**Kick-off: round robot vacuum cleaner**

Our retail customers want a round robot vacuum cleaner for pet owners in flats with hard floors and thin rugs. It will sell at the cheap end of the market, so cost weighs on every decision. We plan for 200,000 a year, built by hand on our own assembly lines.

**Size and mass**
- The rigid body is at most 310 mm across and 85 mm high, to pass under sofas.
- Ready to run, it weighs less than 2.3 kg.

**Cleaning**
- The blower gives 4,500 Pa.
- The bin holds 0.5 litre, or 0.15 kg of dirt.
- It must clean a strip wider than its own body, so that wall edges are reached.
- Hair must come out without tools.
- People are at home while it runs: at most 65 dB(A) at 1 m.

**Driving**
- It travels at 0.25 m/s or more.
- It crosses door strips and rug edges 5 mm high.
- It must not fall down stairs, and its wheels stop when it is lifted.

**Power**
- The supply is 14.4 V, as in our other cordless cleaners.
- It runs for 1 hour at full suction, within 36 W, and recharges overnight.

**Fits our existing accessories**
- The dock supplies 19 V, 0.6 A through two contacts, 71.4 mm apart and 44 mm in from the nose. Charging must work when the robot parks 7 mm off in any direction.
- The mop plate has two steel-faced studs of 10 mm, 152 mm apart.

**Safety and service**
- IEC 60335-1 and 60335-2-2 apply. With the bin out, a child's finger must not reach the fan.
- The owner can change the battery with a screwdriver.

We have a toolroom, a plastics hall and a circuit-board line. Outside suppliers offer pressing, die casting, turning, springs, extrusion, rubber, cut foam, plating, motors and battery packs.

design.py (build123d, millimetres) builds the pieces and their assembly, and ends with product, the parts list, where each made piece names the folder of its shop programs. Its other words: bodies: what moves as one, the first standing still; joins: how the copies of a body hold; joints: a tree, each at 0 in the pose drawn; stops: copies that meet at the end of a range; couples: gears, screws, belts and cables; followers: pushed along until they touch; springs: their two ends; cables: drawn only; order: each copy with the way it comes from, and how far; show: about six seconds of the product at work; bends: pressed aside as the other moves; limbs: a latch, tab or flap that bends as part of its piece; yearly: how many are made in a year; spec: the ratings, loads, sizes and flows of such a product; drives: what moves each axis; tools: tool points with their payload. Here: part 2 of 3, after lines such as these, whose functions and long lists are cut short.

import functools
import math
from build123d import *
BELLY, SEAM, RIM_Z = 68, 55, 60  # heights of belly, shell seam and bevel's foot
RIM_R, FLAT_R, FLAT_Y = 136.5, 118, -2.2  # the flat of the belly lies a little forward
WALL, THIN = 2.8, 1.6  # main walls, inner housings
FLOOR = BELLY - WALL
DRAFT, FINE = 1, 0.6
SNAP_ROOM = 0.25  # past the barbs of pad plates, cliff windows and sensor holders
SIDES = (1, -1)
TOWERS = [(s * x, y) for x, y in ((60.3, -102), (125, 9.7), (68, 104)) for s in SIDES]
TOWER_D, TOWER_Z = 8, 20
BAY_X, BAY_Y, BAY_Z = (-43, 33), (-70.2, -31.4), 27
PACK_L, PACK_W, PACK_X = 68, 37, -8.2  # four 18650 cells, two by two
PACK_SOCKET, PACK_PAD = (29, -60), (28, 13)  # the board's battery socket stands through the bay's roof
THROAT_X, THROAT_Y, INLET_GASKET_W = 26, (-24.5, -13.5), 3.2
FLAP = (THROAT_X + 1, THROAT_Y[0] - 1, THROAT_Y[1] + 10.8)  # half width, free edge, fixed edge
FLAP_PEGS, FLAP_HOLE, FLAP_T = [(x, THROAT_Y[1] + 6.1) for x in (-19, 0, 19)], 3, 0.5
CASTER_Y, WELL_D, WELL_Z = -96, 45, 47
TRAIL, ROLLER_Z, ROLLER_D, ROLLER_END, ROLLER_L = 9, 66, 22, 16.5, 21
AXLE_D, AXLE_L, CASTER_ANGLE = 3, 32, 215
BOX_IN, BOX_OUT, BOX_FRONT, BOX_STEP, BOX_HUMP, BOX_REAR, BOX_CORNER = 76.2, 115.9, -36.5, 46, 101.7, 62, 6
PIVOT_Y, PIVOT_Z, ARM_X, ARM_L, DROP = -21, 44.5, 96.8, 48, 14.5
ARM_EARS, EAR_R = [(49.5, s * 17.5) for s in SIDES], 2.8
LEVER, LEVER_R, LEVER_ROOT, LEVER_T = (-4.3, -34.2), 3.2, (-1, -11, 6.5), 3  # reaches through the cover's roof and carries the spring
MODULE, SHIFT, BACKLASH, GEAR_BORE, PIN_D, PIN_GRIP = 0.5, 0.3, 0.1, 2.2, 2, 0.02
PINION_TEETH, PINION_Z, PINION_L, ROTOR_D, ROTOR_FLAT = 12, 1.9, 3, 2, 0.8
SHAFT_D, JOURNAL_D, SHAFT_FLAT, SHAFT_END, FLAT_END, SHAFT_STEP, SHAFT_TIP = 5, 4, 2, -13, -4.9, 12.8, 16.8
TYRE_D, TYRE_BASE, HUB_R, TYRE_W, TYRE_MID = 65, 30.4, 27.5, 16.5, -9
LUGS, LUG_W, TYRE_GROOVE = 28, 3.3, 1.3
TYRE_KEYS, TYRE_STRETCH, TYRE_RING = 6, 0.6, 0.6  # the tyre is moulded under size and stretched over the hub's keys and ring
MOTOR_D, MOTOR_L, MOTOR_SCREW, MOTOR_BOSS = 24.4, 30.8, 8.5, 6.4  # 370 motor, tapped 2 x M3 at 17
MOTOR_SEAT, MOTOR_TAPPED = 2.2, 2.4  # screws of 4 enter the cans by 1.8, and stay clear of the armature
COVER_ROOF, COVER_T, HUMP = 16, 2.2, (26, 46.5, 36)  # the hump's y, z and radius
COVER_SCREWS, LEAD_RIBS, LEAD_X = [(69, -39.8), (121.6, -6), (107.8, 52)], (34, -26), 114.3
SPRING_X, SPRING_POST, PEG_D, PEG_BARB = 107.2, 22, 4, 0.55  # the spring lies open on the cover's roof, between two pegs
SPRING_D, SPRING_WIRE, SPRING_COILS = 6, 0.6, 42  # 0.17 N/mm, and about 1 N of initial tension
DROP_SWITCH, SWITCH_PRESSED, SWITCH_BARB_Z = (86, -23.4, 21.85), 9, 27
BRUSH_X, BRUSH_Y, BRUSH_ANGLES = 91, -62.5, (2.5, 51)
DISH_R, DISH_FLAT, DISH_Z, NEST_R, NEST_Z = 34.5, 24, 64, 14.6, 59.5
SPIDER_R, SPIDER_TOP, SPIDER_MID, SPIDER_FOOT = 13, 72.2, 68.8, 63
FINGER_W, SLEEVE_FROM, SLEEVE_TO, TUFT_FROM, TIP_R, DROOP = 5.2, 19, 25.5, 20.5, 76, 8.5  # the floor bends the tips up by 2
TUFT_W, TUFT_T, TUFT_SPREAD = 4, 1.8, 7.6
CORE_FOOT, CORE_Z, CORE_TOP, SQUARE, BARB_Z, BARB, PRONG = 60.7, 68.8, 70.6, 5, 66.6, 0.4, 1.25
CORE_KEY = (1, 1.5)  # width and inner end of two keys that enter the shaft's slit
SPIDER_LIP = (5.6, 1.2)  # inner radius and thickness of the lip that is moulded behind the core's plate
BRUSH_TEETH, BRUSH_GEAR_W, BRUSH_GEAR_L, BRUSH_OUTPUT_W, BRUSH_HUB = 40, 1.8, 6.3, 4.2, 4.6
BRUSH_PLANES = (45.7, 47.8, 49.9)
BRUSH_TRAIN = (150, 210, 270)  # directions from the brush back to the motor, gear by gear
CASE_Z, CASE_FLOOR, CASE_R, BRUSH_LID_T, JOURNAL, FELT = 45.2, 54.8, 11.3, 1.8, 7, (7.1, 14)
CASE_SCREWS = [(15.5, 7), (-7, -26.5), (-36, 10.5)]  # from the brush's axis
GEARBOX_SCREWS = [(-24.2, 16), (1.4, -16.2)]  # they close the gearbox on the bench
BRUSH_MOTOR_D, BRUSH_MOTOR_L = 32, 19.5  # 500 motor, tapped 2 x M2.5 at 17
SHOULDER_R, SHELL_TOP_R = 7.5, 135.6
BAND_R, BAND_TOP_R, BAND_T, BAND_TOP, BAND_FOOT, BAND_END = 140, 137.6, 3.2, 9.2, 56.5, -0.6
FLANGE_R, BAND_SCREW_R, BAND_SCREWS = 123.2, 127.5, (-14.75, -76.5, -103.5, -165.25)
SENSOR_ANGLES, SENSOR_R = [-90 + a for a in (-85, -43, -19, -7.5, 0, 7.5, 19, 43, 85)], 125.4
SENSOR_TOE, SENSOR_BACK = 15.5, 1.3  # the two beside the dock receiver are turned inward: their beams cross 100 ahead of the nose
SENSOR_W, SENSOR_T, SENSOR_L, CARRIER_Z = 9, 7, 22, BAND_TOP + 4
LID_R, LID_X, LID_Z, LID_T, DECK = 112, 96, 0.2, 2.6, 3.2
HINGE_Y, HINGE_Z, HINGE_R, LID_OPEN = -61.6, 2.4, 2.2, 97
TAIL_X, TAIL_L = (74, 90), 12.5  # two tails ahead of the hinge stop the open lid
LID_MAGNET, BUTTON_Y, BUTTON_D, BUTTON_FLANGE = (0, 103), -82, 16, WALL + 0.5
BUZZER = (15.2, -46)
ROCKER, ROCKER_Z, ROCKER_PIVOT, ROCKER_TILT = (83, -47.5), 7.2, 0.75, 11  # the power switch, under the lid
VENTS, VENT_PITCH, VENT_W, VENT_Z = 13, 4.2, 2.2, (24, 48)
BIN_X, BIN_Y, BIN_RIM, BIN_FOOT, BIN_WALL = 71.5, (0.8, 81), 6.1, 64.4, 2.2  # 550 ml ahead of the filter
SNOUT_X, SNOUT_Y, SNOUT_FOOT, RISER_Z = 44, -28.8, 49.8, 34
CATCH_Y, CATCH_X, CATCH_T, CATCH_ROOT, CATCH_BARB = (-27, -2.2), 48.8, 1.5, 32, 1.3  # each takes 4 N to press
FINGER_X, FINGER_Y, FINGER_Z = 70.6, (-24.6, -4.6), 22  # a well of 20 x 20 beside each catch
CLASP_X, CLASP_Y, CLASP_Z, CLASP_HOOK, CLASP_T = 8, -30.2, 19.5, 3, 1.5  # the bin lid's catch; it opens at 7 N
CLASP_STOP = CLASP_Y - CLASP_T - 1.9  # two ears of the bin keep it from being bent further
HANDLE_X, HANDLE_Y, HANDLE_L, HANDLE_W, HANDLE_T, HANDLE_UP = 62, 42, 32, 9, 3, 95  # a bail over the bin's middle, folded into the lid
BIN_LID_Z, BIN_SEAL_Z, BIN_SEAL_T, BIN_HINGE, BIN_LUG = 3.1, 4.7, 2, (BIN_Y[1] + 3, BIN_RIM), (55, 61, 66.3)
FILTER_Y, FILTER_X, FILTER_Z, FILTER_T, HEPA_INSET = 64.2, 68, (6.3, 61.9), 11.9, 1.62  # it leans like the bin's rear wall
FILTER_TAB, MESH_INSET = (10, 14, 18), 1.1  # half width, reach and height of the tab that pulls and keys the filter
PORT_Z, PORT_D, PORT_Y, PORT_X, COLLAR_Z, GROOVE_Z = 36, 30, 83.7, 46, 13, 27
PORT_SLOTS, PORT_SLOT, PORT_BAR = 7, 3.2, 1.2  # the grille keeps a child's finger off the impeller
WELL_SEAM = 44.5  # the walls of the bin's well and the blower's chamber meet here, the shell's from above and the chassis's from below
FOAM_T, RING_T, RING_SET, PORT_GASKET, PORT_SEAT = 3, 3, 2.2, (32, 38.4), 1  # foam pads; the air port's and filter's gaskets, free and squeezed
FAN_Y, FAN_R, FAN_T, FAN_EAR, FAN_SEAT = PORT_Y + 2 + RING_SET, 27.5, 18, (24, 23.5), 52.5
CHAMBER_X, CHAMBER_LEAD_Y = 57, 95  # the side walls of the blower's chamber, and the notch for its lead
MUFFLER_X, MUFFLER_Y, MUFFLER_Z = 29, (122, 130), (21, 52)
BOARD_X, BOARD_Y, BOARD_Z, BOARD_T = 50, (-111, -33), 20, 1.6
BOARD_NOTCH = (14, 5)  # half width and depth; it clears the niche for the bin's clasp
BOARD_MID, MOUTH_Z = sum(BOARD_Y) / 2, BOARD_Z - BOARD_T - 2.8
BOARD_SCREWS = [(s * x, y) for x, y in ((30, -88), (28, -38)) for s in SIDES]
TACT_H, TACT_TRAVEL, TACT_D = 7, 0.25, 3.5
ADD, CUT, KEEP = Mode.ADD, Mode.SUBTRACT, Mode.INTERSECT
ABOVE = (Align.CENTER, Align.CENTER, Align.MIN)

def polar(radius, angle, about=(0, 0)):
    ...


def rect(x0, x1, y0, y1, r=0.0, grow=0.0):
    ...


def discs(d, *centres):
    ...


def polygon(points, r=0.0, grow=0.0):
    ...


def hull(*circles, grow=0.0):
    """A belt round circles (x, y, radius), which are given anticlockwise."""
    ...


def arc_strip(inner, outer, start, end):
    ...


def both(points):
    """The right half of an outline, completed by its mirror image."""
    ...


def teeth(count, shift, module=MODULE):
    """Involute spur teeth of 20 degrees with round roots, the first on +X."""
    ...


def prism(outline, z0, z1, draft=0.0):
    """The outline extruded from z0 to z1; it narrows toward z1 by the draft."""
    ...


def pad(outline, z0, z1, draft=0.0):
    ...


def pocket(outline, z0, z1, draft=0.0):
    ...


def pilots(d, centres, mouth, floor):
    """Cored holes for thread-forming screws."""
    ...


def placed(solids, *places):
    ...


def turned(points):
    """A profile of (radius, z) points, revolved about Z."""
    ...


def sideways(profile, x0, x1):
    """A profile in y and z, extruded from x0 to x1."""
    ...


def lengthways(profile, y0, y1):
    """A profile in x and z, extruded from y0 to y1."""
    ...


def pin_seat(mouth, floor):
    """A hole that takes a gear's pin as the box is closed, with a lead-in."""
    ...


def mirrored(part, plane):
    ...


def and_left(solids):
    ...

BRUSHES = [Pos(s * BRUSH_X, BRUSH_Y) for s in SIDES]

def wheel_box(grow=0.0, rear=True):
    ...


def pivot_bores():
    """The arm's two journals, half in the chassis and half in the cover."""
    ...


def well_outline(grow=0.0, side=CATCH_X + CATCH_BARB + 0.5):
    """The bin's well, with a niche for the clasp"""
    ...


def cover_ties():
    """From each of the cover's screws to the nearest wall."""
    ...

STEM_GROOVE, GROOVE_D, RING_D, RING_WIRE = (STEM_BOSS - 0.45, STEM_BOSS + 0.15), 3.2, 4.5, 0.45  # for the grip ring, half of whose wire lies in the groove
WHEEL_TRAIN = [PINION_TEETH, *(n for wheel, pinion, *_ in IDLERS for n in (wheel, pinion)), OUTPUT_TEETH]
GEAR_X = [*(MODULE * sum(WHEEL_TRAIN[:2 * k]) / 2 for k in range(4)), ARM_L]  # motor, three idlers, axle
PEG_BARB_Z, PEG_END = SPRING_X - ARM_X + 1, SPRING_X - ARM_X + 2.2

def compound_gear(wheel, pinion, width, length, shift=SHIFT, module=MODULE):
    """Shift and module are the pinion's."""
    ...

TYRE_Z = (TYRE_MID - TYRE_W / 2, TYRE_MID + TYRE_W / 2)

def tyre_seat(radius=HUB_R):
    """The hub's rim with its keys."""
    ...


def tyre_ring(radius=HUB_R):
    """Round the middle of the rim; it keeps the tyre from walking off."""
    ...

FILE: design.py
def make_wheel_hub():
    face, back = TYRE_Z
    with BuildPart() as hub:
        for edge in TYRE_Z:
            pad(tyre_seat(), TYRE_MID, edge, FINE)
        add(tyre_ring())
        pocket(discs(2 * HUB_R - 4.4), back, face + 2.4, DRAFT)
        pad(discs(9.6), FLAT_END - 0.1, face + 1, -DRAFT)
        pad(discs(18.4) - discs(15.8), -1.2, face + 1, -DRAFT)  # runs inside the dust collar
        for k in range(TYRE_KEYS):
            add(placed(prism(rect(4, HUB_R - 1, -0.55, 0.55), -8, face + 1, -FINE), Rot(0, 0, 360 * k / TYRE_KEYS + 30)))
        socket = discs(SHAFT_D + 0.04) & rect(-SHAFT_FLAT, SHAFT_FLAT, -SHAFT_FLAT, SHAFT_FLAT, 0, 0.01)
        pocket(socket, SHAFT_END, FLAT_END)  # without draft, so that it bears all along
        pocket(socket, FLAT_END - 0.5, FLAT_END, -30)
        pocket(discs(6), face, SHAFT_END - THIN, DRAFT)
        pocket(discs(2.8), face, 0)
    return hub.part


def lug_places(row):
    return [Rot(0, 0, 360 * (k + (row > 0) / 2) / LUGS) for k in range(LUGS)]


def make_tyre():
    with BuildPart() as tyre:
        for row, edge in zip(SIDES, TYRE_Z[::-1]):
            pad(discs(2 * TYRE_BASE), TYRE_MID, edge, FINE)
        add([lug for row, edge in zip(SIDES, TYRE_Z[::-1])
             for lug in placed(prism(rect(TYRE_BASE - 1, TYRE_D / 2, -LUG_W / 2, LUG_W / 2), TYRE_MID + row * TYRE_GROOVE / 2, edge, FINE), *lug_places(row))])
        for edge in TYRE_Z:
            pocket(tyre_seat(HUB_R - TYRE_STRETCH), TYRE_MID, edge, -FINE)
        add(tyre_ring(HUB_R - TYRE_STRETCH), mode=CUT)
    return tyre.part


def on_arm(x, y, angle=DROP):
    """Where a point of the right arm lies, as (y, z)."""
    c, s = math.cos(math.radians(angle)), math.sin(math.radians(angle))
    return PIVOT_Y + x * c - y * s, PIVOT_Z + x * s + y * c


def cover_body(t):
    """The room under the wheel cover, grown by t."""
    y, z, radius = HUMP
    with BuildPart() as hump:
        pad(rect(BOX_IN, BOX_HUMP, y - radius - 5, BOX_REAR + 5, 0, t), PIVOT_Z, 0, FINE)
        add(sideways(discs(2 * (radius + 0.05 + t), (y, z)), BOX_IN - 5, BOX_OUT), mode=KEEP)
    with BuildPart() as body:
        pad(wheel_box(t, rear=False), PIVOT_Z, COVER_ROOF - t, FINE)
        add(hump.part)
    return body.part


PEG_Y, PEG_Z = on_arm(*LEVER)
LEVER_LEAN = 0.2  # of the lever's rear flank, from the peg to the roof


def cover_windows():
    """The way for the drop switch's pins, and the steel that forms the barbs over the switch."""
    x, y, z = DROP_SWITCH
    outside = HUMP[1] - HUMP[2] - COVER_T - 0.5
    return [*prism(rect(x - 1.9, x + 1.9, y - 5.7, y + 5.7), z - 1.5, outside, -DRAFT),
            *prism(rect(x - 3.02, x + 3.02, y - 2.1, y + 2.1), SWITCH_BARB_Z, outside, -FINE)]


def post_window():
    """The steel that forms the underside of the cover's peg."""
    return prism(rect(BOX_HUMP + COVER_T - 0.4, ARM_X + PEG_END + 0.3, SPRING_POST - PEG_D / 2 - 0.3, SPRING_POST + PEG_D / 2 + PEG_BARB + 0.3), PEG_Z, COVER_ROOF + 0.5, -FINE)


def make_right_wheel_cover():
    ear_y, ear_z = on_arm(*ARM_EARS[1], 0)
    x, y, z = DROP_SWITCH
    with BuildPart() as cover:
        add(cover_body(COVER_T))
        for at, to in cover_ties():
            pad(hull((*at, 3.2), (*to, 3.1)), PIVOT_Z, PIVOT_Z - 2)
        add(cover_body(0), mode=CUT)
        add(pivot_bores(), mode=CUT)
        roof = COVER_ROOF - 0.5
        pad(rect(BOX_HUMP + 0.2, BOX_OUT + 0.4, ear_y - 0.8, ear_y + 0.8), ear_z - EAR_R + 0.08, roof, -FINE)  # carries the robot
        for s in SIDES:  # two seats and two snap arms hold the drop switch
            pad(rect(x - 4.3, x + 4.3, y + s * 3.5, y + s * 7.9), z + 3, roof, -FINE)
            pad(rect(x + s * 3, x + s * 4.2, y - 2, y + 2), SWITCH_BARB_Z + 1.4, roof, -FINE)
            add(lengthways(polygon([(x + s * u, SWITCH_BARB_Z + w) for u, w in ((3.3, 0), (2.45, 0), (2.45, 0.4), (3.3, 1.4))]), y - 1.9, y + 1.9))
            pocket(rect(x - 3, x + 3, y + s * 3, y + s * 6.5), z - 1.5, z + 3, -FINE)
        add([*cover_windows(), *post_window()], mode=CUT)
        slot = rect(ARM_X - 0.6, ARM_X + LEVER_T + 0.6, on_arm(*LEVER, 0)[0] - LEVER_R - 1.2, PEG_Y + LEVER_R + LEVER_LEAN)  # its rear end is the stop at full drop
        pocket(slot + rect(ARM_X, ARM_X + PEG_END + 0.5, PEG_Y - LEVER_R, PEG_Y + LEVER_R - 0.6), COVER_ROOF - COVER_T - 0.5, COVER_ROOF + 0.5)  # the peg passes as the cover is put on
        add(sideways(discs(PEG_D, (SPRING_POST, PEG_Z)), BOX_HUMP + 0.6, ARM_X + PEG_END))
        pad(rect(ARM_X + PEG_BARB_Z, ARM_X + PEG_END, SPRING_POST, SPRING_POST + PEG_D / 2 + PEG_BARB), PEG_Z - 0.9, PEG_Z + 0.9)  # keeps the hook on
        pocket(discs(2.9, *COVER_SCREWS), PIVOT_Z, PIVOT_Z - 2)
        for at in LEAD_RIBS:  # the blower's lead lies between these
            for s in SIDES:
                pad(rect(LEAD_X + s * 1.6, LEAD_X + s * 2.9, at - 4, at + 4), COVER_ROOF - COVER_T, COVER_ROOF - COVER_T - 3)
    return cover.part


def make_left_wheel_cover():
    return mirrored(make_right_wheel_cover(), Plane.YZ)


SPRING_FROM, SPRING_TO = PEG_Y - PEG_D / 2 - SPRING_WIRE, SPRING_POST + PEG_D / 2 + SPRING_WIRE  # the hooks bear on the pegs' far sides
SPRING_L = round(SPRING_TO - SPRING_FROM, 1)


def make_wheel_spring():
    outer, inner = SPRING_D / 2, SPRING_D / 2 - SPRING_WIRE
    eye = Pos(0, outer) * (arc_strip(inner, outer, 120, 360) + rect(inner + 0.05, outer - 0.05, -0.1, SPRING_D / 2))
    with BuildPart() as spring:
        pad(discs(2 * outer) - discs(2 * inner), SPRING_D - SPRING_WIRE / 2, SPRING_L - SPRING_D + SPRING_WIRE / 2)
        add(placed(lengthways(eye, -SPRING_WIRE / 2, SPRING_WIRE / 2), Pos(), Pos(0, 0, SPRING_L) * Rot(180, 0, 0)))
    return spring.part


# Side brush

BRUSH_CENTRES = [(0, 0)]  # the brush, two idlers, the motor
for way in BRUSH_TRAIN:
    BRUSH_CENTRES.append(polar(MODULE * (BRUSH_TEETH + PINION_TEETH) / 2, way, BRUSH_CENTRES[-1]))
BRUSH_MOTOR_SCREWS = [polar(MOTOR_SCREW, angle, BRUSH_CENTRES[3]) for angle in (0, 180)]
BRUSH_PIN_Z, BRUSH_PIN_L = CASE_Z - BRUSH_LID_T, 12  # the pins are pressed through the lid


def case_outline(grow=0.0):
    return hull(*((x, y, CASE_R) for x, y in BRUSH_CENTRES), grow=grow)


def case_flange():
    outline = case_outline(THIN)
    for at in CASE_SCREWS:
        outline += hull((*at, 3.2), (*min(BRUSH_CENTRES, key=lambda c: math.dist(c, at)), 5))
    return outline


def make_right_brush_case():
    with BuildPart() as case:
        pad(case_outline(THIN), CASE_Z + BRUSH_LID_T, CASE_FLOOR + THIN, DRAFT)
        pad(case_flange(), CASE_Z, CASE_Z + BRUSH_LID_T)
        pad(discs(5.2, *GEARBOX_SCREWS), CASE_Z, CASE_Z + 6.8, DRAFT)
        add(pilots(2.2, GEARBOX_SCREWS, CASE_Z, CASE_Z + 5.6), mode=CUT)
        pocket(case_outline(), CASE_Z, CASE_FLOOR, DRAFT)
        pad(discs(10), CASE_FLOOR - 0.3, NEST_Z, FINE)  # the brush shaft's bearing
        for at, z in zip(BRUSH_CENTRES[1:3], BRUSH_PLANES[1::-1]):
            pad(discs(4.4, at), z + BRUSH_GEAR_L + 0.2, CASE_FLOOR + 0.2, -FINE)
            add(placed(pin_seat(z + BRUSH_GEAR_L + 0.2, BRUSH_PIN_Z + BRUSH_PIN_L + 0.1), Pos(*at)), mode=CUT)
        pocket(discs(JOURNAL + 0.2), CASE_FLOOR - 0.4, NEST_Z, FINE)
        pocket(discs(2.9, *CASE_SCREWS), CASE_Z, NEST_Z)
    return case.part


def make_left_brush_case():
    return mirrored(make_right_brush_case(), Plane.YZ)


def make_right_brush_lid():
    top = CASE_Z - BRUSH_LID_T
    with BuildPart() as lid:
        pad(case_flange() + discs(BRUSH_MOTOR_D - 2, BRUSH_CENTRES[3]) + discs(5.2, *GEARBOX_SCREWS), top, CASE_Z)
        pad(discs(5, *BRUSH_MOTOR_SCREWS), CASE_Z, top + MOTOR_SEAT)
        pad((case_outline(-0.15) - case_outline(-1.15)) & rect(-11, 20, -20, 20) - discs(22, BRUSH_CENTRES[2]), CASE_Z, CASE_Z + 1)  # spigot
        for at, z in zip(BRUSH_CENTRES, (BRUSH_PLANES[0] + 1.5, *BRUSH_PLANES[1::-1])):
            pad(discs(4.4, at), z - 0.2, CASE_Z, -FINE)
        pocket(discs(PIN_D - PIN_GRIP, *BRUSH_CENTRES[:3]), top, CASE_FLOOR)
        pocket(discs(MOTOR_BOSS + 0.1, BRUSH_CENTRES[3]) + discs(2.8, *BRUSH_MOTOR_SCREWS) + discs(2.9, *CASE_SCREWS) + discs(2.5, *GEARBOX_SCREWS), top, top + MOTOR_SEAT)
    return lid.part


def make_left_brush_lid():
    return mirrored(make_right_brush_lid(), Plane.YZ)


def make_brush_gear():
    return compound_gear(BRUSH_TEETH, PINION_TEETH, BRUSH_GEAR_W, BRUSH_GEAR_L)


def make_brush_shaft():
    z, half = BRUSH_PLANES[2], SQUARE / 2
    with BuildPart() as shaft:
        pad(teeth(BRUSH_TEETH, -SHIFT), z, z + BRUSH_OUTPUT_W)
        pocket(discs(MODULE * BRUSH_TEETH - 4.6) - discs(JOURNAL), z + BRUSH_OUTPUT_W, z + 2)
        pad(discs(BRUSH_HUB), z, BRUSH_PLANES[0] + 1.5, FINE)
        pad(discs(JOURNAL), z + BRUSH_OUTPUT_W, CORE_FOOT, FINE)
        pad(rect(-half, half, -half, half, 1.2), CORE_FOOT, CORE_Z - 0.3, FINE)
        for s in SIDES:
            add(lengthways(polygon([(s * (half - 0.3), BARB_Z - 0.6), (s * (half + BARB), BARB_Z + 0.1), (s * (half + BARB), BARB_Z + 0.6), (s * (half - 0.3), CORE_Z - 0.4)]), -1.2, 1.2))
        pocket(rect(PRONG - half, half - PRONG, -SQUARE, SQUARE), CORE_FOOT + 0.1, CORE_Z, -FINE)  # lets the barbs spring; the brush pulls off with some 30 N
        pocket(discs(GEAR_BORE + 0.14), CASE_Z + 2, CORE_FOOT - 1.9, FINE)
    return shaft.part


def core_plate(grow=0.0):
    return hull(*((*polar(4, 60 + 120 * k), 5.2) for k in range(3)), grow=grow)


def make_brush_core():
    with BuildPart() as core:
        pad(core_plate(), CORE_Z, CORE_TOP)
        pad(discs(9), CORE_Z, CORE_FOOT, FINE)
        pocket(rect(-SQUARE / 2, SQUARE / 2, -SQUARE / 2, SQUARE / 2, 1.2, 0.08), CORE_FOOT, CORE_Z, FINE)
        pocket(rect(-5, 5, -1.4, 1.4), BARB_Z - 0.45, CORE_Z)  # the barbs' windows
        width, inner = CORE_KEY
        for s in SIDES:  # the brush goes on only where its windows meet the barbs
            pad(rect(-width / 2, width / 2, s * inner, s * (SQUARE / 2 + 0.5)), CORE_Z, CORE_FOOT + 0.5, FINE)
    return core.part


def along_arm(radius):
    """From the brush's axis to a point on an arm's centre line."""
    return Pos(radius, 0, SPIDER_MID + (radius - SPIDER_R) * math.tan(math.radians(DROOP))) * Rot(0, -DROOP, 0)


SPIDER_ARMS = [Rot(0, 0, 120 * k) for k in range(3)]


def tuft_root(length):
    return [Solid.make_box(length, TUFT_W, TUFT_T, Plane((0, -TUFT_W / 2, -TUFT_T / 2)))]


def make_brush_spider():
    inner, thick = SPIDER_LIP
    lip = [(inner, SPIDER_MID), (inner + 0.1, SPIDER_MID - thick), (SPIDER_R - 2.2, SPIDER_MID - thick)]  # it locks the core in, since TPU doesn't bond to acetal
    with BuildPart() as spider:
        add(turned([(0, SPIDER_MID), *lip, (SPIDER_R - 2, SPIDER_FOOT), (SPIDER_R - 0.2, SPIDER_FOOT), (SPIDER_R, SPIDER_MID), (SPIDER_R - 1.6, SPIDER_MID + 1.6), (0, SPIDER_MID + 1.6)]))
        with BuildPart() as crown:
            pad(hull(*((*polar(5.6, 60 + 120 * k + s), 5.6) for k in range(3) for s in (-22, 22))), SPIDER_MID + 1, SPIDER_TOP, 20)
            fillet(crown.edges().group_by(Axis.Z)[-1], 1)
        arm = [*sideways(rect(-FINGER_W / 2, FINGER_W / 2, -1.4, 1.4, 0.5), SPIDER_R - 1.8 - SLEEVE_FROM, 0.1),
               *sideways(polygon([(-2.9, -1.9), (2.9, -1.9), (3.1, 0), (2.9, 1.9), (-2.9, 1.9), (-3.1, 0)]), 0, SLEEVE_TO - SLEEVE_FROM)]
        add(placed(arm, *(turn * along_arm(SLEEVE_FROM) for turn in SPIDER_ARMS)))
        add(placed(tuft_root(8), *(turn * along_arm(TUFT_FROM) for turn in SPIDER_ARMS)), mode=CUT)
        pocket(core_plate(), CORE_Z, CORE_TOP)
    return spider.part


def comb(root, spread, count, thick, start, length):
    """Bristles that fan out from a root of that width."""
    points = [(0, -root / 2)]
    for k in range(count):
        tip = (k / (count - 1) - 0.5) * (spread - thick)
        points += [(start + 3 * (0 < k), (k / count - 0.5) * root), (length - k % 2, tip - thick / 2), (length - k % 2, tip + thick / 2)]
    return polygon([*points, (start, root / 2), (0, root / 2)])


def make_bristle_tuft():
    length, start = (TIP_R - TUFT_FROM) / math.cos(math.radians(DROOP)), SLEEVE_TO - TUFT_FROM + 1
    with BuildPart() as tuft:
        pad(comb(TUFT_W, TUFT_SPREAD, 8, 0.7, start, length), -3, 3)
        add(lengthways(comb(TUFT_T, 2.4, 2, 0.8, start, length + 1), -8, 8), mode=KEEP)
    return tuft.part


# Shell, lid and front band

SHELL_R = lambda z: SHELL_TOP_R + (RIM_R - SHELL_TOP_R) * (z - SHOULDER_R) / (SEAM - SHOULDER_R)


def dome(inset, foot=SEAM):
    with BuildPart() as body:
        with BuildSketch(Plane.XZ) as profile:
            add(polygon([(0, inset), (SHELL_R(inset) - inset, inset), (SHELL_R(foot) - inset, foot), (0, foot)]))
            fillet([v for v in profile.vertices() if v.X > 1 and v.Y < SHOULDER_R], SHOULDER_R - inset)
        revolve(axis=Axis.Z)
    return body.part


def lid_outline(grow=0.0, front=HINGE_Y - HINGE_R):
    side = -math.sqrt((LID_R + grow) ** 2 - (LID_X + grow) ** 2)
    with BuildSketch() as outline:
        with BuildLine():
            ThreePointArc((LID_X + grow, side), (0, LID_R + grow), (-LID_X - grow, side))
            Polyline((-LID_X - grow, side), (-LID_X - grow, front - grow), (LID_X + grow, front - grow), (LID_X + grow, side))
        make_face()
    return outline.sketch


def bin_corners(inset=0.0, rear=BIN_Y[1]):
    return both([(SNOUT_X - inset, SNOUT_Y + inset), (SNOUT_X - inset, BIN_Y[0] + inset), (BIN_X - inset, BIN_Y[0] + inset), (BIN_X - inset, rear - inset)])


def well_niches(t):
    """The wells for two fingers and the niches for the bin's hinges, grown by t."""
    return and_left(prism(rect(SNOUT_X, FINGER_X, *FINGER_Y, 2, t), DECK - 0.5 + t, FINGER_Z + t, DRAFT)
                    + prism(rect(BIN_LUG[0] - 1, BIN_LUG[2] + 1, BIN_Y[1] - 3, BIN_HINGE[0] + 3.6, 1, t), DECK - 0.5 + t, BIN_RIM + 5.4 + t, DRAFT))


def top_recesses(t):
    """All that is sunk into the top, grown by t."""
    return [*prism(lid_outline(0.3 + t), -0.5, DECK + t),
            *prism(rect(-LID_X, LID_X, HINGE_Y - HINGE_R - 0.5, HINGE_Y + HINGE_R, 0, 0.3 + t), -0.5, HINGE_Z + HINGE_R + 0.2 + t, 0),
            *and_left(prism(rect(*TAIL_X, HINGE_Y - TAIL_L - 0.3, HINGE_Y + HINGE_R, 0, 0.3 + 0.7 * t), -0.5, HINGE_Z + TAIL_L + 0.6 + 0.7 * t, FINE)),  # the tails meet the rear walls
            *prism(rect(ROCKER[0] - 10, ROCKER[0] + 10, ROCKER[1] - 7, ROCKER[1] + 7, 2, 0.65 * t), 1, ROCKER_Z + 0.65 * t, 3),
            *prism(discs(8.1 + 1.4 * t, LID_MAGNET), 1, DECK + 2 + 0.7 * t),
            *prism(rect(-16, 16, LID_R - 2, LID_R + 12, 3.5, t), -0.5, DECK + 3 + t, 3)]  # finger notch


def hinge_slots(foot):
    return and_left(prism(rect(LID_X + 0.3, LID_X + 14, HINGE_Y - 1.1, HINGE_Y + 1.1), HINGE_Z - 1.1, foot, -FINE))


def vent_slots():
    return [s for k in range(VENTS) for x in [(k - VENTS // 2) * VENT_PITCH] for s in lengthways(rect(x - VENT_W / 2, x + VENT_W / 2, *VENT_Z, 1), RIM_R - 8, RIM_R + 1)]

def make_upper_shell():
    screws = [polar(BAND_SCREW_R, angle) for angle in BAND_SCREWS]
    foot, (front, _), (top, bottom) = WELL_SEAM - 0.2, MUFFLER_Y, MUFFLER_Z
    with BuildPart() as collar:  # the bin's well
        pad(well_outline(2), DECK + 1, foot, FINE)
        add(well_niches(THIN))
        pocket(well_outline(), DECK + WALL, foot, -FINE)
        add([*prism(rect(BAY_X[0] - 4.3, BAY_X[1] + 4.3, CLASP_STOP - 6, SNOUT_Y + 1), foot, BAY_Z - WALL - 0.2, DRAFT),  # over the battery bay, the port plate and its grooves
             *prism(rect(3 - PORT_X, PORT_X - 3, BIN_Y[1] - 1, BIN_Y[1] + 4), foot, COLLAR_Z, DRAFT),
             *prism(rect(-PORT_X - 2.8, PORT_X + 2.8, BIN_Y[1] - 1, BIN_Y[1] + 4), foot, GROOVE_Z - 0.2, DRAFT)], mode=CUT)
        add(and_left(prism(rect(PORT_X - 12, PORT_X - 10.4, BIN_Y[1] + 2, PORT_Y + 2), COLLAR_Z, DECK + 1, -FINE)))  # keep the port plate in its grooves
    channel = polygon([(MUFFLER_X - 3, front - 1.6), (MUFFLER_X + 1.5, front - 1.6), (MUFFLER_X + 1.5, RIM_R), (MUFFLER_X + 0.3, RIM_R), (MUFFLER_X + 0.3, front - 0.4), (MUFFLER_X - 3, front - 0.4)])
    chamber = [*and_left(prism(rect(CHAMBER_X - 0.55, CHAMBER_X + 0.55, BIN_Y[1] + 1.8, RIM_R), foot, DECK + 1, -FINE)),  # the blower's chamber; its only way out is through the muffler
               *and_left(prism(rect(CHAMBER_X - 1, CHAMBER_X + 1, LID_R - 20, RIM_R), DECK + 1, 1)),
               *and_left(prism(channel, bottom, 1, -FINE)), *prism(rect(-MUFFLER_X - 1, MUFFLER_X + 1, front - 0.8, front + 1), top, 1, -FINE)]
    with BuildPart() as shell:
        add(dome(0))
        add(dome(WALL, SEAM + 1), mode=CUT)
        pocket(discs(2 * RIM_R - 2.1), SEAM - 2.2, SEAM)  # rebate for the chassis
        pocket(rect(-BAND_R, BAND_R, -BAND_R, BAND_END + 0.2), SEAM, BAND_TOP, DRAFT)  # the front band closes this
        add([*(s & dome(0.5) for s in top_recesses(WALL) + chamber), *collar.part.solids(),
             *prism(discs(6, *TOWERS), TOWER_Z, 1, -FINE), *prism(discs(5.6, *screws), BAND_TOP, 1, -FINE),
             *and_left(prism(rect(LID_X + 2, LID_X + 6.3, HINGE_Y - 2.7, HINGE_Y + 2.7), HINGE_Z + HINGE_R, 1, -FINE)),  # cheeks for the lid's pins
             *prism(discs(BUTTON_D + 7.8, (0, BUTTON_Y)) - discs(BUTTON_D + 5, (0, BUTTON_Y)), 1, WALL + 3)])
        add([*top_recesses(0), *prism(well_outline(side=CATCH_X + 0.3), 0, DECK + WALL), *well_niches(0), *hinge_slots(8), *vent_slots(),
             *prism(discs(BUTTON_D + 0.6, (0, BUTTON_Y)), -1, WALL),
             *prism(discs(2, BUZZER, *(polar(4, 60 * k, BUZZER) for k in range(6))), DECK, DECK + WALL),  # sound holes
             *prism(rect(ROCKER[0] - 6.75, ROCKER[0] + 6.75, ROCKER[1] - 4.25, ROCKER[1] + 4.25), ROCKER_Z, ROCKER_Z + 3),  # rocker switch cut-out 13.5 x 8.5
             *pilots(2.9, TOWERS, TOWER_Z, WALL), *pilots(2.6, screws, BAND_TOP, WALL - 0.4)], mode=CUT)
        add(and_left(prism(rect(BIN_X - 7.6, BIN_X - 4.6, BIN_Y[0] - 1.2, BIN_Y[0] - 0.12), DECK, DECK + 6, FINE)))  # hold the bin against the port's gasket
    return shell.part


def make_top_lid():
    with BuildPart() as lid:
        pad(lid_outline(front=HINGE_Y), LID_Z, LID_Z + LID_T)
        add(sideways(discs(2 * HINGE_R, (HINGE_Y, HINGE_Z + 0.01)), -LID_X, LID_X))
        add(and_left(prism(rect(*TAIL_X, HINGE_Y - TAIL_L, HINGE_Y), LID_Z, DECK)))
        pad(discs(3, *(polar(LID_R - 5, angle) for angle in (20, 70, 110, 160))), LID_Z + LID_T, DECK)  # it shuts on these
        pocket(discs(8.1, LID_MAGNET), LID_Z + LID_T - 1, DECK)
        add(and_left(sideways(discs(PIN_D - PIN_GRIP, (HINGE_Y, HINGE_Z)), LID_X - 6, LID_X)), mode=CUT)
    return lid.part


def make_start_button():
    """It rests on the switch's plunger; its flange keeps it in, but stands clear of the shell, so that it is never held down."""
    plunger = BOARD_Z - BOARD_T - TACT_H
    with BuildPart() as button:
        pad(discs(BUTTON_D), BUTTON_FLANGE, 0.3)
        fillet(button.edges().group_by(Axis.Z)[0], 0.6)
        pad(discs(BUTTON_D + 4), BUTTON_FLANGE, BUTTON_FLANGE + 1.4)
        pocket(discs(BUTTON_D - 3.6), BUTTON_FLANGE + 1.4, WALL - 0.4)
        pad(discs(6.2), WALL - 0.5, plunger + 2.5, DRAFT)
        pocket(discs(TACT_D + 0.15), plunger + 2.5, plunger)
        pocket(discs(2.6), plunger, WALL - 0.4, FINE)
    return button.part


BAND_OUTER = lambda z: BAND_TOP_R + (BAND_R - BAND_TOP_R) * (z - BAND_TOP) / (BAND_FOOT - 2 - BAND_TOP)


def make_front_band():
    top, foot = BAND_TOP, BAND_FOOT
    with BuildPart() as band:
        with BuildSketch(Plane.XZ) as profile:
            add(polygon([(FLANGE_R, top), (BAND_OUTER(top), top), (BAND_OUTER(foot), foot), (BAND_OUTER(foot) - BAND_T, foot), (BAND_OUTER(top + 2) - BAND_T, top + 2), (FLANGE_R, top + 2)]))
            fillet([v for v in profile.vertices() if v.X > BAND_R - 0.1], 1.8)
            fillet([v for v in profile.vertices() if v.X > BAND_TOP_R - 0.1 and v.Y < top + 0.1], 1.2)
        revolve(axis=Axis.Z)
        with BuildPart():  # returns that close its ends
            add(turned([(SHELL_R(top) - WALL, top + 1), (BAND_OUTER(top) - 1, top + 1), (BAND_OUTER(SEAM - 2.4) - 1, SEAM - 2.4), (SHELL_R(SEAM) - WALL, SEAM - 2.4)]))
            add(prism(rect(-BAND_R - 5, BAND_R + 5, BAND_END - 3.4, BAND_END + 2), top, SEAM, DRAFT), mode=KEEP)
        add(prism(rect(-BAND_R - 5, BAND_R + 5, -BAND_R - 5, BAND_END), foot, top, DRAFT), mode=KEEP)
        pocket(discs(2.9, *(polar(BAND_SCREW_R, angle) for angle in BAND_SCREWS)), top, top + 2)
    return band.part


SENSOR_TOES = [0, 0, 0, 1, 0, -1, 0, 0, 0]
SENSORS = [Rot(0, 0, angle) * Pos(SENSOR_R - SENSOR_BACK * abs(toe), 0, CARRIER_Z) * Rot(0, 0, SENSOR_TOE * toe) for angle, toe in zip(SENSOR_ANGLES, SENSOR_TOES)]
SENSOR_WALL = 14


def sensor_windows():
    """The steel that forms the barb over each sensor."""
    return placed(prism(rect(-0.2, 3, -2.2, 2.2), SENSOR_L + SNAP_ROOM, -2.5, -FINE), *SENSORS)


def make_sensor_carrier():
    half, front = SENSOR_W / 2 + 0.2, SENSOR_T + 0.2
    seat = rect(-1.5, front + 1, -half - 1.1, half + 1.1)
    with BuildPart() as holder:  # a channel with two lips, and a tongue that snaps over the sensor's end
        pad(seat, SENSOR_WALL, -2, -FINE)
        pocket(rect(-0.2, front, -half, half) + rect(0, front + 2, 1.2 - half, half - 1.2), SENSOR_WALL, 0, FINE)
        pad(rect(-1.5, -0.15, -2.1, 2.1), SENSOR_WALL, SENSOR_L + 2.4, FINE)
        add(lengthways(polygon([(-0.6, SENSOR_L), (0.5, SENSOR_L), (0.5, SENSOR_L + SNAP_ROOM + 0.45), (-0.6, SENSOR_L + 2.4)]), -1.9, 1.9))
    with BuildPart() as carrier:
        pad(arc_strip(FLANGE_R, SENSOR_R + SENSOR_T - 0.6, SENSOR_ANGLES[0] - 2, SENSOR_ANGLES[-1] + 2), CARRIER_Z - 2, CARRIER_Z)
        for first, last in ((0, 1), (2, 6), (7, 8)):  # back walls; the front screw towers stand between them
            pad(arc_strip(FLANGE_R + 0.4, SENSOR_R - 0.6, SENSOR_ANGLES[first], SENSOR_ANGLES[last]), CARRIER_Z + SENSOR_WALL, CARRIER_Z - 1, -FINE)
        add(placed(prism(rect(-1, front, -half - 0.5, half + 0.5), -1, SENSOR_WALL), *SENSORS), mode=CUT)
        add(placed(holder.part.solids(), *SENSORS))
        add(sensor_windows(), mode=CUT)
        pocket(discs(2.9, *(polar(BAND_SCREW_R, angle) for angle in BAND_SCREWS)), CARRIER_Z - 2, CARRIER_Z)
    return carrier.part



def bin_body(inset, top=BIN_RIM):
    """The bin's outer form, inset."""
    with BuildPart() as body:
        pad(rect(-BIN_X, BIN_X, *BIN_Y, 4, -inset), top, BIN_FOOT - inset, DRAFT)
        pad(rect(-SNOUT_X, SNOUT_X, SNOUT_Y, 12, 4, -inset), top, SNOUT_FOOT - inset, DRAFT)
    return body.part


def catch_gaps(reach=0.0):
    """Between the bin and its two release catches."""
    return and_left(prism(rect(SNOUT_X + 0.3, CATCH_X - CATCH_T, CATCH_Y[0] - reach, CATCH_Y[1] + reach), BIN_LID_Z - 1, CATCH_ROOT - 2, FINE))


def make_bin():
    hinge_y, hinge_z = BIN_HINGE
    with BuildPart() as tub:
        add(bin_body(0))
        add(and_left(prism(rect(SNOUT_X - 2.5, CATCH_X, *CATCH_Y), BIN_RIM, CATCH_ROOT, FINE) + prism(rect(CATCH_X - CATCH_T, CATCH_X, *CATCH_Y), BIN_RIM, BIN_LID_Z)))
        add(catch_gaps(1), mode=CUT)
        barb = polygon([(CATCH_X - 0.5, BIN_RIM), (CATCH_X + CATCH_BARB, BIN_RIM), (CATCH_X + CATCH_BARB, BIN_RIM + 0.8), (CATCH_X - 0.5, BIN_RIM + 9)])
        add(and_left(lengthways(barb, CATCH_Y[0] + 0.2, FINGER_Y[0]) + lengthways(barb, FINGER_Y[1], CATCH_Y[1] - 0.2)))  # they catch under the deck on both sides of the finger's well
        add(and_left(prism(rect(CATCH_X - 0.5, CATCH_X + 1.5, FINGER_Y[0] + 2, FINGER_Y[1] - 2), BIN_RIM, BIN_LID_Z)))  # a lip for the fingertip
        add(and_left(sideways(hull((hinge_y, hinge_z, 2.4), (BIN_Y[1] - 0.8, hinge_z + 3.2, 0.6), (BIN_Y[1] - 0.7, hinge_z + 0.6, 0.6)), BIN_LUG[0] + 2, BIN_LUG[1])))
        pocket(rect(-BIN_X, BIN_X, FILTER_Y, BIN_Y[1] + 0.2), BIN_LID_Z, BIN_RIM)  # the hinge's lugs stay clear of the seal
        pad(rect(-CLASP_HOOK - 1, CLASP_HOOK + 1, CLASP_Y + 0.2, SNOUT_Y + 1), BIN_RIM, CLASP_Z, FINE)  # the lid's catch takes this
        ear = [(0.4, SNOUT_Y + 1), (0.4, CLASP_STOP), (-1.4, CLASP_STOP), (-1.4, CLASP_STOP - 1.3), (1.9, CLASP_STOP - 1.3), (1.9, SNOUT_Y + 1)]
        add(and_left(prism(polygon([(CLASP_X + x, y) for x, y in ear]), BIN_RIM, CLASP_Z + 1, FINE)))
        add(bin_body(BIN_WALL), mode=CUT)
        pad(rect(-THROAT_X - 1.2, THROAT_X + 1.2, SNOUT_Y + 1.3, THROAT_Y[1] + 2.8, 2), RISER_Z, SNOUT_FOOT - 1, -DRAFT)  # the riser keeps the dirt in
        pocket(rect(-THROAT_X, THROAT_X, *THROAT_Y, 2), SNOUT_FOOT, RISER_Z, DRAFT)
        r, neck = FLAP_HOLE / 2, RISER_Z - FLAP_T - 0.1
        peg = turned([(0, SNOUT_FOOT - 1), (r + 0.6, SNOUT_FOOT - 1), (r + 0.45, RISER_Z), (r + 0.25, RISER_Z), (r + 0.25, neck), (r + 0.45, neck), (r + 0.45, neck - 0.4), (r - 0.4, neck - 2), (0, neck - 2)])
        add(placed(peg + prism(rect(-0.6, 0.6, -4, 0), RISER_Z, SNOUT_FOOT - 1, -FINE), *(Pos(*at) for at in FLAP_PEGS)))  # the flap is stretched over their beads
        pad(rect(-0.65, 0.65, FILTER_Y - FILTER_TAB[1], FILTER_Y - 4), BIN_FOOT - 13, BIN_FOOT - 1, -FINE)  # stops a filter that is put in upside down
        add(and_left(prism(rect(FILTER_X - 2.4, BIN_X - 1.8, FILTER_Y - 2.15, FILTER_Y - 1.05), BIN_RIM + 6, BIN_FOOT - 1, -FINE)))  # wedge the filter onto its gasket
        add(lengthways(discs(PORT_D, (0, PORT_Z)), BIN_Y[1] - 3, BIN_Y[1] + 1), mode=CUT)
        add(and_left(sideways(discs(PIN_D + 0.2, BIN_HINGE), BIN_LUG[0], BIN_LUG[1])), mode=CUT)
    return tub.part


def clasp_window(foot):
    return prism(rect(-CLASP_HOOK - 0.2, CLASP_HOOK + 0.2, CLASP_Y - 0.3, CLASP_Y + 1.35), BIN_LID_Z, foot, FINE)


HANDLE_Z = BIN_LID_Z + HANDLE_T
SKIRT_X = BIN_X - 3.9


def handle_outline(grow=0.0):
    x, front = HANDLE_X, HANDLE_Y - HANDLE_L
    return polygon(both([(x, front), (x, HANDLE_Y), (x - HANDLE_W, HANDLE_Y), (x - HANDLE_W, front + HANDLE_W + 4), (x - HANDLE_W - 4, front + HANDLE_W)]), grow=grow)


def handle_recess(t):
    """The channel for the bail, the pockets for its eyes and the scoop for a fingertip, grown by t."""
    top, front = BIN_LID_Z + t / 2, HANDLE_Y - HANDLE_L
    return [*prism(handle_outline(0.3 + t), top, HANDLE_Z + t, DRAFT), *prism(rect(-12, 12, front - 13, front + 3, 3, t), top, HANDLE_Z + 5 + t, 3),
            *and_left(prism(rect(HANDLE_X - HANDLE_W - 0.05, HANDLE_X + 0.05, HANDLE_Y - HANDLE_T - 0.2, HANDLE_Y + HANDLE_T, 0, 0.25 + t), top, HANDLE_Z + HANDLE_T + 0.3 + t, FINE))]


def make_bin_handle():
    with BuildPart() as bail:
        pad(handle_outline(), BIN_LID_Z, HANDLE_Z)
        fillet(bail.edges().filter_by(Axis.Z).group_by(Axis.Y)[0], 0.5)
        eye = discs(2 * HANDLE_T, (HANDLE_Y, HANDLE_Z))
        add(and_left(sideways(eye, HANDLE_X - HANDLE_W, HANDLE_X)))
        add(and_left(sideways(discs(PIN_D - PIN_GRIP, (HANDLE_Y, HANDLE_Z)), HANDLE_X - HANDLE_W, HANDLE_X)), mode=CUT)  # tight on its pins, so that it doesn't rattle
    return bail.part


def make_bin_lid():
    with BuildPart() as lid:
        pad(polygon(bin_corners(), 4), BIN_LID_Z, BIN_SEAL_Z)
        pad(polygon(bin_corners(3.9, FILTER_Y + 1.3), 1.4), BIN_SEAL_Z, BIN_RIM + 5.2, FINE)  # a skirt keeps it flat on its seal
        pocket(polygon(bin_corners(5.2, FILTER_Y + 1.3), 0.6), BIN_SEAL_Z, BIN_RIM + 5.2, -FINE)
        add(and_left(prism(rect(SNOUT_X, SNOUT_X + 1.3, FILTER_Y + 2, FILTER_Y + FILTER_T - 1), BIN_SEAL_Z, FILTER_Z[0])))  # hold the filter down
        add(and_left(sideways(hull((*BIN_HINGE, 2.4), (BIN_Y[1] + 1.2, BIN_LID_Z + 1, 1)) + rect(BIN_Y[1] - 1, BIN_Y[1] + 1.2, BIN_LID_Z, BIN_SEAL_Z), BIN_LUG[1] + 0.3, BIN_LUG[2] - 1)))
        pocket(rect(-FILTER_TAB[0] - 1, FILTER_TAB[0] + 1, FILTER_Y - 6, FILTER_Y), BIN_RIM + 5.2, BIN_RIM + 2, DRAFT)  # clears the filter's tab
        inner, outer = CLASP_Y - 0.1, CLASP_Y - 0.2 - CLASP_T
        pad(rect(-CLASP_X, CLASP_X, outer, SNOUT_Y + 1), BIN_LID_Z, BIN_SEAL_Z)
        pad(rect(-CLASP_X, CLASP_X, outer, inner), BIN_SEAL_Z, CLASP_Z + 4, FINE)  # the clasp's arm, and its hook
        add(sideways(polygon([(inner - 0.5, CLASP_Z), (CLASP_Y + 1.05, CLASP_Z), (CLASP_Y + 1.05, CLASP_Z + 0.5), (inner - 0.5, CLASP_Z + 4)]), -CLASP_HOOK, CLASP_HOOK))
        add(clasp_window(CLASP_Z + 0.03), mode=CUT)
        tab = [(0.6, BIN_LID_Z), (0, BIN_LID_Z), (-0.2, CLASP_Z + 2.4), (-2.2, CLASP_Z + 2.4), (-2.1, CLASP_Z + 4), (0.6, CLASP_Z + 4)]  # for the finger
        add(sideways(polygon([(outer + y, z) for y, z in tab]), 3 - CLASP_X, CLASP_X - 3))
        add([*handle_recess(THIN), *and_left(prism(rect(HANDLE_X + 1, SKIRT_X - 0.4, HANDLE_Y - 2.4, HANDLE_Y + 2.4), BIN_SEAL_Z, HANDLE_Z + 2.4, DRAFT))])
        add(handle_recess(0), mode=CUT)
        add(and_left(sideways(discs(PIN_D - PIN_GRIP, BIN_HINGE), BIN_LUG[1], BIN_LUG[2]) + sideways(discs(PIN_D - PIN_GRIP, (HANDLE_Y, HANDLE_Z)), HANDLE_X, SKIRT_X)), mode=CUT)
    return lid.part


SEAL_OUTLINES = bin_corners(0.1), bin_corners(3.7)


def make_bin_seal():
    with BuildPart() as seal:
        pad(polygon(SEAL_OUTLINES[0], 4) - polygon(SEAL_OUTLINES[1], 1), 0, BIN_SEAL_T)
    return seal.part


def make_inlet_flap():
    with BuildPart() as flap:
        pad(rect(-FLAP[0], *FLAP, 1) - discs(FLAP_HOLE, *FLAP_PEGS), 0, FLAP_T)
    return flap.part


def filter_outline(grow=0.0):
    """Seen along the air's way, about the filter's middle."""
    half = (FILTER_Z[1] - FILTER_Z[0]) / 2
    return rect(-FILTER_X, FILTER_X, -half, half, 3, grow)


def make_filter_frame():
    half = (FILTER_Z[1] - FILTER_Z[0]) / 2
    with BuildPart() as frame:
        pad(filter_outline(), FILTER_T, 0, FINE)
        pocket(filter_outline(-1.5), FILTER_T, 1.4, FINE)
        for k in range(4):
            x = (k - 1.5) * 32
            pocket(rect(x - 14.8, x + 14.8, 5 - half, half - 5, 2), 0, 1.4)
        rail = [(y, -(y + half - 0.8) * math.tan(math.radians(DRAFT + FINE))) for y in (4 - half, half - 6)]  # wedges against the bin's guides
        add(and_left(sideways(polygon([*rail, (half - 6, 0.5), (4 - half, 0.5)]), FILTER_X - 2.6, FILTER_X - 0.8)))
        x, reach, high = FILTER_TAB  # it faces away from the gasket, so that the filter doesn't go in back to front
        pad(rect(-x, x, half - 4.6, half - 3) + rect(-0.8, 0.8, half - 3 - high, half - 3), 0, -reach, FINE)
        pocket(filter_outline(-MESH_INSET) - filter_outline(-1.8), 1.4, 1.7)  # the mesh's rim is moulded in
    return frame.part


FILTER_GASKET = [(FILTER_X - inset, (FILTER_Z[1] - FILTER_Z[0]) / 2 - inset, 1.4) for inset in (HEPA_INSET, HEPA_INSET + 3.2)]  # half sizes and corner, outside and inside


def make_filter_gasket():
    outer, inner = (rect(-x, x, -y, y, r) for x, y, r in FILTER_GASKET)
    with BuildPart() as ring:
        pad(outer - inner, 0, RING_T)
    return ring.part


def make_port_plate():
    with BuildPart() as plate:
        pad(rect(-PORT_X, PORT_X, COLLAR_Z + 0.1 - PORT_Z, FLOOR - PORT_Z, 1), 0, 2)
        add(placed(prism(discs(PORT_GASKET[1] + 1), 0, -2), Pos(0, 0, 2 + PORT_SEAT) * Rot(DRAFT, 0, 0)))  # the gasket's seat leans like the bin's rear wall
        with BuildSketch(mode=Mode.PRIVATE) as grille:
            with GridLocations(PORT_SLOT + PORT_BAR, PORT_D / 2 + PORT_BAR, PORT_SLOTS, 2):
                Rectangle(PORT_SLOT, PORT_D / 2)
            Circle(PORT_D / 2, mode=KEEP)
        pocket(grille.sketch, 0, 4, FINE)
    return plate.part


def make_port_gasket():
    with BuildPart() as ring:
        pad(discs(PORT_GASKET[1]) - discs(PORT_GASKET[0]), 0, RING_T)
    return ring.part


def make_inlet_gasket():
    half = (THROAT_Y[1] - THROAT_Y[0]) / 2
    with BuildPart() as ring:
        pad(rect(-THROAT_X, THROAT_X, -half, half, 2, INLET_GASKET_W) - rect(-THROAT_X, THROAT_X, -half, half, 2), 0, FOAM_T)
    return ring.part


def make_battery_pad():
    with BuildPart() as cushion:
        pad(rect(-PACK_PAD[0], PACK_PAD[0], -PACK_PAD[1], PACK_PAD[1], 2), 0, FOAM_T)
    return cushion.part


def make_muffler():
    half = (MUFFLER_Z[1] - MUFFLER_Z[0]) / 2
    with BuildPart() as block:
        pad(rect(-MUFFLER_X, MUFFLER_X, -half, half, 2), 0, MUFFLER_Y[1] - MUFFLER_Y[0])
    return block.part


def make_felt_washer():
    with BuildPart() as washer:
        pad(discs(FELT[1]) - discs(FELT[0]), 0, 1)
    return washer.part


def make_main_board():
    """Its own Z points to the side that carries the parts."""
    half = (BOARD_Y[1] - BOARD_Y[0]) / 2
    with BuildPart() as board:
        pad(rect(-BOARD_X, BOARD_X, -half, half, 2), 0, BOARD_T)
        pocket(rect(-BOARD_NOTCH[0], BOARD_NOTCH[0], half - BOARD_NOTCH[1], half + 3, 2), 0, BOARD_T)
        pocket(discs(2.7, *((-x, y - BOARD_MID) for x, y in BOARD_SCREWS)), 0, BOARD_T)
    return board.part


# Bought parts

def screw(d, length, head, high, metric=False):
    """A cross-recessed pan head; with high = 0 a countersunk one."""
    point = [(0, -length), (0.1 * d, -length), (d / 2, 0.8 * d - length)] if not metric else [(0, -length), (d / 2 - 0.3, -length), (d / 2, 0.3 - length)]
    top = [(d / 2, 0), (head / 2, 0), (head / 2, 0.55 * high), (0.33 * head, high), (0, high)] if high else [(d / 2, (d - head) / 2), (head / 2, 0), (0, 0)]
    with BuildPart() as part:
        add(turned(point + top))
        pocket(rect(-0.26 * head, 0.26 * head, -0.3, 0.3) + rect(-0.3, 0.3, -0.26 * head, 0.26 * head), high, high - 1)
    return part.part


def rod(d, length, edge, bore=0.0):
    """Dowels, magnets and bushes."""
    with BuildPart() as part:
        Cylinder(d / 2, length, align=ABOVE)
        if bore:
            Cylinder(bore / 2, length, align=ABOVE, mode=CUT)
        chamfer(part.edges().filter_by(GeomType.CIRCLE), edge)
    return part.part


def make_grip_ring():
    with BuildPart() as ring:
        with BuildSketch(Plane.XZ):
            with Locations(((RING_D - RING_WIRE) / 2, 0)):
                Circle(RING_WIRE / 2)
        revolve(axis=Axis.Z, revolution_arc=300)
    return ring.part


def motor_can(d, length, thread):
    with BuildPart() as can:
        pad(discs(d), 0, -length)
        fillet(can.edges().group_by(Axis.Z)[-1], 0.9)
        pad(discs(MOTOR_BOSS), 0, 1.4)
        pocket(discs(2.06), 2, -length)
        pocket(discs(thread, (0, MOTOR_SCREW), (0, -MOTOR_SCREW)), 0, -MOTOR_TAPPED)
    return can.part


def make_wheel_motor():
    return motor_can(MOTOR_D, MOTOR_L, 3)


def make_brush_motor():
    return motor_can(BRUSH_MOTOR_D, BRUSH_MOTOR_L - 2, 2.5)


def make_brush_motor_cap():
    with BuildPart() as cap:
        pad(discs(BRUSH_MOTOR_D - 0.6), 2 - BRUSH_MOTOR_L, -BRUSH_MOTOR_L)
        pad(discs(7), -BRUSH_MOTOR_L, -BRUSH_MOTOR_L - 1.2)
        for s in SIDES:  # solder tags
            pad(rect(s * 9, s * 9.4, -1.2, 1.2), -BRUSH_MOTOR_L, -BRUSH_MOTOR_L - 2.5)
    return cap.part


def make_encoder_board():
    with BuildPart() as board:
        pad(discs(MOTOR_D - 0.6) - discs(4), -MOTOR_L, -MOTOR_L - 1.4)
        pad(rect(-11.4, -7, -6, 6), -MOTOR_L - 1.4, -MOTOR_L - 6.4)  # socket
        for angle in (-45, 45):  # Hall sensors
            add(placed(prism(rect(7.2, 8.8, -2, 2), -MOTOR_L - 1.4, -MOTOR_L - 5), Rot(0, 0, angle)))
    return board.part


def motor_shaft(tail):
    with BuildPart() as shaft:
        pad(discs(ROTOR_D - 0.02), PINION_Z + PINION_L + 0.2, -tail)
        pocket(rect(ROTOR_FLAT, ROTOR_D, -ROTOR_D, ROTOR_D), PINION_Z, PINION_Z + PINION_L + 1)  # the pinion's flat
    return shaft.part


def make_wheel_rotor():
    with BuildPart() as rotor:
        add(motor_shaft(MOTOR_L + 5.4))
        pad(discs(13), -MOTOR_L - 2.4, -MOTOR_L - 5)  # magnet disc
    return rotor.part


def make_brush_rotor():
    return motor_shaft(BRUSH_MOTOR_L - 2.5)


def make_blower():
    """Its Z runs rearward from the inlet's face, its Y toward the lid."""
    volute = lambda t: discs(2 * (FAN_R - t), (1.5, 1)) + rect(0, 42 + 2 * (t > 0), 9 + t, FAN_R + 1 - t)
    with BuildPart() as housing:
        pad(volute(0), 0, FAN_T)
        pad(discs(35), FAN_T, FAN_T + 12, 2)  # motor
        for s in SIDES:
            ear = hull((s * FAN_EAR[0], FAN_EAR[1], 3.6), (s * 8, FAN_EAR[1] - 2, 5))
            add(lengthways(ear, PORT_Z - FAN_SEAT, PORT_Z - FAN_SEAT + 2.5))
            add(lengthways(discs(2.9, (s * FAN_EAR[0], FAN_EAR[1])), PORT_Z - FAN_SEAT, PORT_Z - FAN_SEAT + 2.5), mode=CUT)
        pocket(volute(1.6), 1.6, FAN_T - 1.6)
        pocket(discs(23), 0, 1.6)
        pocket(discs(3.06), FAN_T - 1.6, FAN_T + 10)
    return housing.part


def make_impeller():
    with BuildPart() as impeller:
        pad(discs(44), FAN_T - 3.4, FAN_T - 2.2)
        add(turned([(0, 6), (2.5, 6), (7, FAN_T - 3.4), (0, FAN_T - 3.4)]))
        pad(discs(3), FAN_T - 2.2, FAN_T + 9.8)
        blade = Pos(13, 13) * arc_strip(13.4, 14.4, -100, -56)
        add(placed(prism(blade, 3, FAN_T - 3.4), *(Rot(0, 0, 40 * k) for k in range(9))))
    return impeller.part


def make_battery():
    r = PACK_W / 4
    with BuildPart() as pack:
        add(sideways(rect(-2 * r, 2 * r, -2 * r, 2 * r, r), -PACK_L / 2, PACK_L / 2))
        fillet(pack.faces().filter_by(Axis.X).edges(), 1)
    return pack.part


def make_range_sensor():
    with BuildPart() as sensor:
        pad(rect(0, SENSOR_T, -SENSOR_W / 2, SENSOR_W / 2), 0, SENSOR_L)
        add(sideways(discs(6, (0, 7), (0, 17)), SENSOR_T, SENSOR_T + 1.4))  # sender and receiver lenses
    return sensor.part


def make_dock_receiver():
    with BuildPart() as sensor:
        pad(rect(0, SENSOR_T, -SENSOR_W / 2, SENSOR_W / 2), 0, SENSOR_L)
        add(sideways(rect(-3.5, 3.5, 10, 18, 1), SENSOR_T, SENSOR_T + 1.4))
    return sensor.part


def make_drop_switch():
    with BuildPart() as case:
        pad(rect(-6.4, 6.4, -1.5, 5) - discs(2, (-3.25, 0), (3.25, 0)), -2.9, 2.9)
        pocket(discs(1.3, (-5.4, 5.3)), -1.7, 1.7)
        for x in (-5.08, 0, 5.08):
            pad(rect(x - 0.25, x + 0.25, -5, -1.5), -0.6, 0.6)
    return case.part


def make_switch_lever():
    with BuildPart() as lever:
        pad(discs(1.2) + rect(0, 10.8, -0.15, 0.15), -1.6, 1.6)
    return lever.part


def make_tact_switch():
    with BuildPart() as body:
        pad(rect(-3, 3, -3, 3), 0, 3.5)
        pocket(discs(TACT_D + 0.1), 3.5, 2.5 - TACT_TRAVEL)
    return body.part


def make_tact_plunger():
    with BuildPart() as plunger:
        pad(discs(TACT_D), 2.5, TACT_H)
    return plunger.part


def make_power_switch():
    with BuildPart() as housing:
        pad(rect(-7.5, 7.5, -5.25, 5.25), 0, 1.5)
        pad(rect(-6.73, 6.73, -4.23, 4.23), 0, -10.5)
        add(and_left(lengthways(polygon([(6.5, -1.9), (6.75, -1.9), (7.25, -2.3), (6.5, -7)]), -1.9, 1.9)))  # snap wedges
        pocket(rect(-5.6, 5.6, -3.4, 3.4), 1.5, -4)
        add(lengthways(discs(1.3, (0, ROCKER_PIVOT)), -3.9, 3.9), mode=CUT)
        for x in (0, 5):
            pad(rect(x - 0.25, x + 0.25, -1.4, 1.4), -10.5, -16.5)
    return housing.part


def make_power_rocker():
    with BuildPart() as rocker:
        add(lengthways(discs(10.8) & polygon([(0, 1), (6, 2), (6, -2), (-6, -2), (-6, 2)]), -3.25, 3.25))
        add(lengthways(discs(1.2), -3.8, 3.8))
    return rocker.part


def make_mesh():
    half = (FILTER_Z[1] - FILTER_Z[0]) / 2
    with BuildPart() as mesh:
        with BuildSketch():
            add(filter_outline(-MESH_INSET))
            with GridLocations(4, (2 * half - 10) / 4, 31, 4):
                Rectangle(3, (2 * half - 10) / 4 - 1, mode=CUT)
        extrude(amount=0.3)
    return mesh.part


def make_hepa_filter():
    half = (FILTER_Z[1] - FILTER_Z[0]) / 2
    with BuildPart() as pleats:
        with BuildSketch():
            add(filter_outline(-HEPA_INSET))
            with GridLocations(4, 1, 31, 1):  # the pleats' folds are left open
                Rectangle(3.2, 2 * half - 12, mode=CUT)
        extrude(amount=FILTER_T - 1.7)
    return pleats.part


# Places; copy 1 is on the right, copy 2 on the left

FLIP = Rot(180, 0, 0)  # a screw that points to +z
ARMS = [Plane((s * ARM_X, PIVOT_Y, PIVOT_Z), x_dir=(0, *polar(1, DROP)), z_dir=(s, 0, 0)).location for s in SIDES]
CASTER = Pos(0, CASTER_Y) * Rot(0, 0, CASTER_ANGLE)
ROLLER = CASTER * Pos(TRAIL, 0, ROLLER_Z) * Rot(90, 0, 0)
SWITCHES = [Plane((s * DROP_SWITCH[0], *DROP_SWITCH[1:]), x_dir=(0, -1, 0), z_dir=(-1, 0, 0)).location for s in SIDES]
SPIDERS = [at * Rot(0, 0, angle) for at, angle in zip(BRUSHES, BRUSH_ANGLES)]
BOARD = Pos(0, BOARD_MID, BOARD_Z) * Rot(0, 180, 0)
TACT = Pos(0, BUTTON_Y, BOARD_Z - BOARD_T) * FLIP
rearward = lambda y, z=PORT_Z: Pos(0, y, z) * Rot(-90, 0, 0)  # Z to the rear, Y to the lid
LEAN = Rot(DRAFT, 0, 0)  # like the bin's rear wall
FILTER = rearward(FILTER_Y, sum(FILTER_Z) / 2) * LEAN


def meshed(angle, count, way, other):
    """The angle of a gear with `other` teeth that lies in direction `way` from one with `count` teeth."""
    return way + 180 + 180 / other - (angle - way) * count / other


WHEEL_ANGLES = [0]
for k in range(4):
    WHEEL_ANGLES.append(meshed(WHEEL_ANGLES[-1], WHEEL_TRAIN[2 * k], 0, WHEEL_TRAIN[2 * k + 1]))
wheel_axis = lambda k, z=0: [arm * Pos(GEAR_X[k], 0, z) * Rot(0, 0, WHEEL_ANGLES[k]) for arm in ARMS]
